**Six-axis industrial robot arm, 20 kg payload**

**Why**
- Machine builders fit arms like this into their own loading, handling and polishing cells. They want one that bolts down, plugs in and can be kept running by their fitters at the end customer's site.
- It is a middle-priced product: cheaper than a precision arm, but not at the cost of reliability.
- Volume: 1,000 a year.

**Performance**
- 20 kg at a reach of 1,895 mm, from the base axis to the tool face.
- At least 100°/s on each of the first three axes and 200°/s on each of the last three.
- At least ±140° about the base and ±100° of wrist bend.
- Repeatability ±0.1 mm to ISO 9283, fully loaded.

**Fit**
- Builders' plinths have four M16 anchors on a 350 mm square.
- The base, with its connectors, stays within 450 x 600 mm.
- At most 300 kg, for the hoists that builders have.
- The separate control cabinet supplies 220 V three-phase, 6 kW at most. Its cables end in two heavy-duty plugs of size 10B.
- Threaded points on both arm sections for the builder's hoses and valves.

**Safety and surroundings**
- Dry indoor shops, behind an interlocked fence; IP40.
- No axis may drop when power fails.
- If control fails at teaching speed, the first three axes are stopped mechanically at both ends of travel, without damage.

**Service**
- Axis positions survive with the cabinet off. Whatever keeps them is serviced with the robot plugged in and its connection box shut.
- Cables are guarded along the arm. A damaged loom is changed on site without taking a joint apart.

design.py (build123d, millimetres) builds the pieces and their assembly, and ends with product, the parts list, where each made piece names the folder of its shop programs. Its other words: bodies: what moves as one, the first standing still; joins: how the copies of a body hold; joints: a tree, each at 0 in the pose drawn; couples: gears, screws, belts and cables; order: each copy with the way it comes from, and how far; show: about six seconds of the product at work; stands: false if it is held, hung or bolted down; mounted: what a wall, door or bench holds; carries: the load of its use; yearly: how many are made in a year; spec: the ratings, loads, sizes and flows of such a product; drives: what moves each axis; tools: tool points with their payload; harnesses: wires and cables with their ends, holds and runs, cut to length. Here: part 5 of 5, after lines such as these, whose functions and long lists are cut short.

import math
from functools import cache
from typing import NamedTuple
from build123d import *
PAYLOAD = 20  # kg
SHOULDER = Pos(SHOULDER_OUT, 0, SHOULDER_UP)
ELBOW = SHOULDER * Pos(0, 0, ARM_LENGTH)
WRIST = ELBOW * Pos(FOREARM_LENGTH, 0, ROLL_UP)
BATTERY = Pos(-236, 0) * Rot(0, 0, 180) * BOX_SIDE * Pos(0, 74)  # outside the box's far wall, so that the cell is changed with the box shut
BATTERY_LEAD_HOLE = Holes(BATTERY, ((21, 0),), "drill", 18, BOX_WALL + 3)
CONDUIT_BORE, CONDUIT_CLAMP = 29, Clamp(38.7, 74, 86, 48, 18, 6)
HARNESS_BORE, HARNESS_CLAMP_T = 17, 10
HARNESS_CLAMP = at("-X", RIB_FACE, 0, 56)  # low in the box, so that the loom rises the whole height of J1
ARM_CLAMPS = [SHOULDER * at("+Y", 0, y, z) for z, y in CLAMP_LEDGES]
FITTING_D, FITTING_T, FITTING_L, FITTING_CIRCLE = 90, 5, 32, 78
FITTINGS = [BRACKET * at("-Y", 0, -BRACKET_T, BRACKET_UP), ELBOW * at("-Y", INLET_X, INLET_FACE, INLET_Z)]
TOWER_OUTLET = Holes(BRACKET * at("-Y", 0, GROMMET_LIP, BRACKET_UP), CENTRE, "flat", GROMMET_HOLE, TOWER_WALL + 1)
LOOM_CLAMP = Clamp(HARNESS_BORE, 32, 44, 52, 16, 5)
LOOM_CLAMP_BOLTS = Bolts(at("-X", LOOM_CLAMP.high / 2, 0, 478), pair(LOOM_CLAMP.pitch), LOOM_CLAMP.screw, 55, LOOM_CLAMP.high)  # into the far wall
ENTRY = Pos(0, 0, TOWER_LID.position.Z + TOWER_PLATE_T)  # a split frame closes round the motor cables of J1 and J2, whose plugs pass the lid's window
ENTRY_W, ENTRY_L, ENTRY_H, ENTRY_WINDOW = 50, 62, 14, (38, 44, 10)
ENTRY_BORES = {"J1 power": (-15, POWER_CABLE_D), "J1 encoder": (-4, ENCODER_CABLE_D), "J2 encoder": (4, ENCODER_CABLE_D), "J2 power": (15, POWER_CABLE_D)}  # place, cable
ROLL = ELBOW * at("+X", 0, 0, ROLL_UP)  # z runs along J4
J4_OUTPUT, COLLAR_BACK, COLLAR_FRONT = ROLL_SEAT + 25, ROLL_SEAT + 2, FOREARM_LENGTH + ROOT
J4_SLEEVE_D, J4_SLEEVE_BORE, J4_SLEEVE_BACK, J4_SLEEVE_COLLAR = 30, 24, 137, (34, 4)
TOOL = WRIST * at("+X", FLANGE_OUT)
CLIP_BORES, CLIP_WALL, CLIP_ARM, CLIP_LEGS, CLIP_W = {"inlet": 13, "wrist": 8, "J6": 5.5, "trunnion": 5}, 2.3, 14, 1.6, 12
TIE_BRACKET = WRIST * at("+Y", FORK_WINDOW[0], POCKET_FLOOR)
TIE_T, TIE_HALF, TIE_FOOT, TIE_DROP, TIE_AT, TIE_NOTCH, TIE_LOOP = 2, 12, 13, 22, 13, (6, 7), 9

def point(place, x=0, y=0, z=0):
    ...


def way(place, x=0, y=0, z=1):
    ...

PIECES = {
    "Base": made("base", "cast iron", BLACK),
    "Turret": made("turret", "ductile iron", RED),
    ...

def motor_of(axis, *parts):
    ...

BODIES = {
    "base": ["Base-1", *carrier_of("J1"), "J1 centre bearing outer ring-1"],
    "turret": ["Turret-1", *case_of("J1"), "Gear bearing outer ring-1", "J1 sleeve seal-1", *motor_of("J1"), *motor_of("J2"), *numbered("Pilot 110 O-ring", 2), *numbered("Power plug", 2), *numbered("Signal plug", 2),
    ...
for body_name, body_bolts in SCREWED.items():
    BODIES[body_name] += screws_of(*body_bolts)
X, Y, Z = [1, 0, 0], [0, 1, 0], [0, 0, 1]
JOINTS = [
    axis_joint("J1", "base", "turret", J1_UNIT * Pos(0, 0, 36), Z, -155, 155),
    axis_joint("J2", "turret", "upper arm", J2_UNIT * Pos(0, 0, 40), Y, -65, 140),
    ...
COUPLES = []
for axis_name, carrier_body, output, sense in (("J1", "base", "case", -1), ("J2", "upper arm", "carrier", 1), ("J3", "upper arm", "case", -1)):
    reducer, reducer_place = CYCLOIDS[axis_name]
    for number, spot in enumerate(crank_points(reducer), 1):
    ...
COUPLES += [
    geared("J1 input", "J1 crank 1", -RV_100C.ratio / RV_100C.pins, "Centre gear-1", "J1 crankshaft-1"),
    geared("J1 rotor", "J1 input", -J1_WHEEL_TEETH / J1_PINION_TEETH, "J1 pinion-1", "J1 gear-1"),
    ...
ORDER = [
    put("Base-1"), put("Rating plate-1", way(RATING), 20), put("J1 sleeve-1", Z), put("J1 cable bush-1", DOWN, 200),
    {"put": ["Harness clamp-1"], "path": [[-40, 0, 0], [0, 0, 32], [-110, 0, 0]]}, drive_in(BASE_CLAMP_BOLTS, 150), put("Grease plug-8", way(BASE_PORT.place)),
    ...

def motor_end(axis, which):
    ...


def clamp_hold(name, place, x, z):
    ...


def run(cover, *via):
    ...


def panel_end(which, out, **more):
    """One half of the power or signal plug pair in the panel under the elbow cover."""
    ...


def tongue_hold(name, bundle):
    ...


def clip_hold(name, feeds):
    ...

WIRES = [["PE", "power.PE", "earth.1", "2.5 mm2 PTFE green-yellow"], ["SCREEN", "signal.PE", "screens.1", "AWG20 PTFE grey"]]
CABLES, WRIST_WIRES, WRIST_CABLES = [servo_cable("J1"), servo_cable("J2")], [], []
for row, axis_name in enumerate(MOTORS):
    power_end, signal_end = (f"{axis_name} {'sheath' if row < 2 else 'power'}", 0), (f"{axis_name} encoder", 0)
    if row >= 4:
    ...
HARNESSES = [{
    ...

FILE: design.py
    "holds": {"base": {"by": "Harness clamp-1", "at": point(HARNESS_CLAMP, z=HARNESS_CLAMP_T / 2), "along": X},
              "tower": {"by": "Loom clamp half-2", "at": point(LOOM_CLAMP_BOLTS.place, z=LOOM_CLAMP.high / 2), "along": Z, "after": "Loom clamp half-2"},
              **{f"{name} entry": {"by": "Cable entry half-2", "at": point(ENTRY, 0, y, ENTRY_H / 2), "along": Z, "after": "Cable entry half-2"} for name, (y, _) in ENTRY_BORES.items()},
              "bracket": {"by": "Conduit fitting-1", "at": point(FITTINGS[0], z=FITTING_L / 2), "along": way(FITTINGS[0])},
              "arm low": clamp_hold("Conduit clamp cap-1", ARM_CLAMPS[0], 0, CONDUIT_CLAMP.high / 2),
              "arm high": clamp_hold("Conduit clamp cap-2", ARM_CLAMPS[1], 0, CONDUIT_CLAMP.high / 2),
              "inlet": {"by": "Conduit fitting-2", "at": point(FITTINGS[1], z=FITTING_L / 2), "along": Y},
              "inlet clip": clip_hold("Inlet clip-1", "inlet"), "panel": tongue_hold("arm", 12)},
    "runs": [run("", "power", 185, "base"), run("twisted", "signal", 160, "jackets"), run("", "jackets", 31, "base"),
             run("sleeve", "battery", 155, point(BATTERY, *BATTERY_LEAD_HOLE.points[0], 12), point(BATTERY, *BATTERY_LEAD_HOLE.points[0], -20), "jackets"),
             run("", "power", 215, [-215, 20, 120], "earth"), run("", "jackets", 90, "screens"),
             run("", "base", 570, [-75, 0, 44], [-16, 0, 90], [-6, 0, 160], [-3, 0, 230], "tower"),
             *[run("", "tower", 44, f"{axis} sheath", 37, f"{axis} power entry") for axis in ("J1", "J2")],
             run("", "J1 power entry", 315, [-40, -5, 610], [-130, 30, 590], "J1 power"), run("", "tower", 77, "J1 encoder entry", 215, [-30, -20, 585], [-75, -40, 540], "J1 encoder"),
             run("", "J2 power entry", 390, [22, 50, 600], [50, 95, 540], [62, 112, 420], "J2 power"), run("", "tower", 77, "J2 encoder entry", 375, [28, 22, 592], [66, 70, 540], [72, 150, 430], "J2 encoder"),
             run("braid", "tower", 250, [-29, 0, 515], [-58, 0, 480], [-45, -4, 425], point(TOWER_OUTLET.place), "bracket"),
             run(f"conduit {CONDUIT_BORE}", "bracket", 410, [40, -150, 372], [100, -176, 386], [148, -182, 424], [168, -182, 481], "arm low", 544, point(SHOULDER, 0, -195, 380), "arm high",
                 335, [170, -176, 1239], [170, -174, 1308], [185, -154, 1368], "inlet"),
             run("", "inlet", 90, "inlet clip", 105, point(ELBOW, 66, 6, 84), "panel"),
             run("braid", "inlet clip", 90, point(ELBOW, 48, 8, 88), "J4 power"), run("", "inlet clip", 97, point(ELBOW, 34, 6, 86), "J4 encoder"),
             run("", "panel", 70, "wrist power"), run("", "panel", 68, "wrist signal"),
             run("braid", "panel", 140, point(ELBOW, 118, 72, 52), point(ELBOW, 112, 96, 14), "J3 power"), run("", "panel", 175, point(ELBOW, 120, 70, 56), point(ELBOW, 120, 92, 36), point(ELBOW, 96, 124, 10), "J3 encoder")],
    "wires": WIRES,
    "cables": CABLES,
}, {
    "name": "Wrist",
    "after": "Loom clamp half-1",
    "ends": {"power": panel_end(0, Y, mates="Arm.wrist power"), "signal": panel_end(1, Y, mates="Arm.wrist signal"),
             **{f"{axis} {name}": motor_end(axis, which) for axis in ("J5", "J6") for which, name in enumerate(("power", "encoder"))}},
    "holds": {"panel": tongue_hold("wrist", CLIP_BORES["wrist"]), "elbow": clip_hold("Large clip-1", "wrist"),
              "fork": {"tie": "Tie bracket-1", "at": point(TIE_BRACKET, 2 * TIE_T + TIE_LOOP / 2, 0, -TIE_AT), "along": Y},
              "J6 clip": clip_hold("Small clip-1", "J6"), "trunnion": clip_hold("Trunnion clip-1", "trunnion")},
    "runs": [run("braid", "power", 135, point(ELBOW, 52, 152, 70), point(ELBOW, 36, 120, 66), "panel"), run("", "signal", 175, point(ELBOW, 72, 160, 72), point(ELBOW, 42, 124, 66), "panel"),
             run("", "panel", 115, point(ELBOW, 36, 20, 68), "elbow", 625, point(ROLL, z=J4_SLEEVE_BACK), point(ROLL, z=COLLAR_FRONT), point(WRIST, -240), "fork"),
             run("braid", "fork", 70, "J5 power"), run("", "fork", 100, "J5 encoder"), run("braid", "fork", 115, point(WRIST, -168, 92, 12), "J6 clip"),
             run("", "J6 clip", 147, point(WRIST, -45, 90, 20), point(WRIST, 0, 86, -2), "trunnion"),
             run("", "trunnion", 95, point(WRIST, 44, 81, 8), point(WRIST, 28, 76, 17), "J6 power"), run("", "trunnion", 135, point(WRIST, 49, 84, 14), point(WRIST, 32, 84, 31), point(WRIST, 6, 76, 19), "J6 encoder")],
    "wires": WRIST_WIRES,
    "cables": WRIST_CABLES,
}]

product = {
    "name": "Six-axis industrial robot arm, 20 kg",
    "yearly": 1000,
    "pieces": PIECES,
    "bodies": BODIES,
    # Lip seals and cable bushes are sold oversize, and are drawn at their nominal sizes
    "joins": [["Rating plate-1", "Base-1", "glue"], ["J1 sleeve-1", "Base-1", "press"], ["J4 sleeve-1", "J4 collar-1", "glue"],
              ["J1 sleeve seal-1", "Turret-1", "press"], ["J4 sleeve seal-1", "Elbow housing-1", "press"], ["J1 gear-1", "Centre gear-1", "press"],
              ["J1 cable bush-1", "J1 sleeve-1", "press"], ["J1 cable bush-2", "Tower foot-1", "press"], ["J4 cable bush-1", "J4 sleeve-1", "press"],
              *[[f"{name}-{first + k}", seat, "press"] for k in (0, 1) for name, first, seat in (
                  ("Dowel", 1, "J4 collar-1"), ("Dowel", 3, "Turret-1"), ("Dowel", 5, "Upper arm-1"), ("Carrier dowel", 1, "Upper arm-1"), ("Large dowel", 1, "Turret-1"), ("Small dowel", 1, "Wrist body-1"))],
              ["Gear bearing inner ring-1", "Centre gear-1", "press"], ["Fork bearing inner ring-1", "Trunnion-1", "press"]],  # the outer rings slide in bores of H7
    "joints": JOINTS,
    "couples": COUPLES,
    # The torques are the reducers' ratings; each motor gives more through its gearing, and stays under its top speed.
    "drives": [{"joint": axis, "by": motor_of(axis, "stator", "rotor"), "rated": rated, "peak": peak, "speed": speed, "brake": True}
               for axis, rated, peak, speed in (("J1", 980, 2450, 110), ("J2", 1078, 2695, 140), ("J3", 412, 1029, 134), ("J4", 76, 216, 273), ("J5", 63, 137, 240), ("J6", 25, 56, 375))],
    "tools": [{"on": "Tool flange-1", "at": point(TOOL), "payload_kg": PAYLOAD}],
    "carries": [{"on": ["Tool flange-1"], "newtons": round(9.81 * PAYLOAD)}],
    "harnesses": HARNESSES,
    "order": ORDER,
    "show": [{"move": {"J1": -45, "J2": 25, "J3": 5, "J5": 60}, "seconds": 1.2},
             {"move": {"J2": 42, "J3": 12, "J5": 36, "J6": -90}, "seconds": 0.8},
             {"move": {"J2": 10, "J3": 0, "J5": 80}, "seconds": 0.8},
             {"move": {"J1": 60, "J2": -12, "J3": 14, "J4": 90, "J5": -40, "J6": 275}, "seconds": 1.6},
             {"move": {"J2": 28, "J3": -28, "J5": -25}, "seconds": 0.8},
             {"move": {"J1": 0, "J2": 0, "J3": 0, "J4": 0, "J5": 0, "J6": 0}, "seconds": 1.4}],
    "stands": False,
    "mounted": ["Base-1"],
    "spec": {"grams": 230000, "volts": 220, "watts": 6000, "ip": 40},  # it works behind an interlocked fence
}
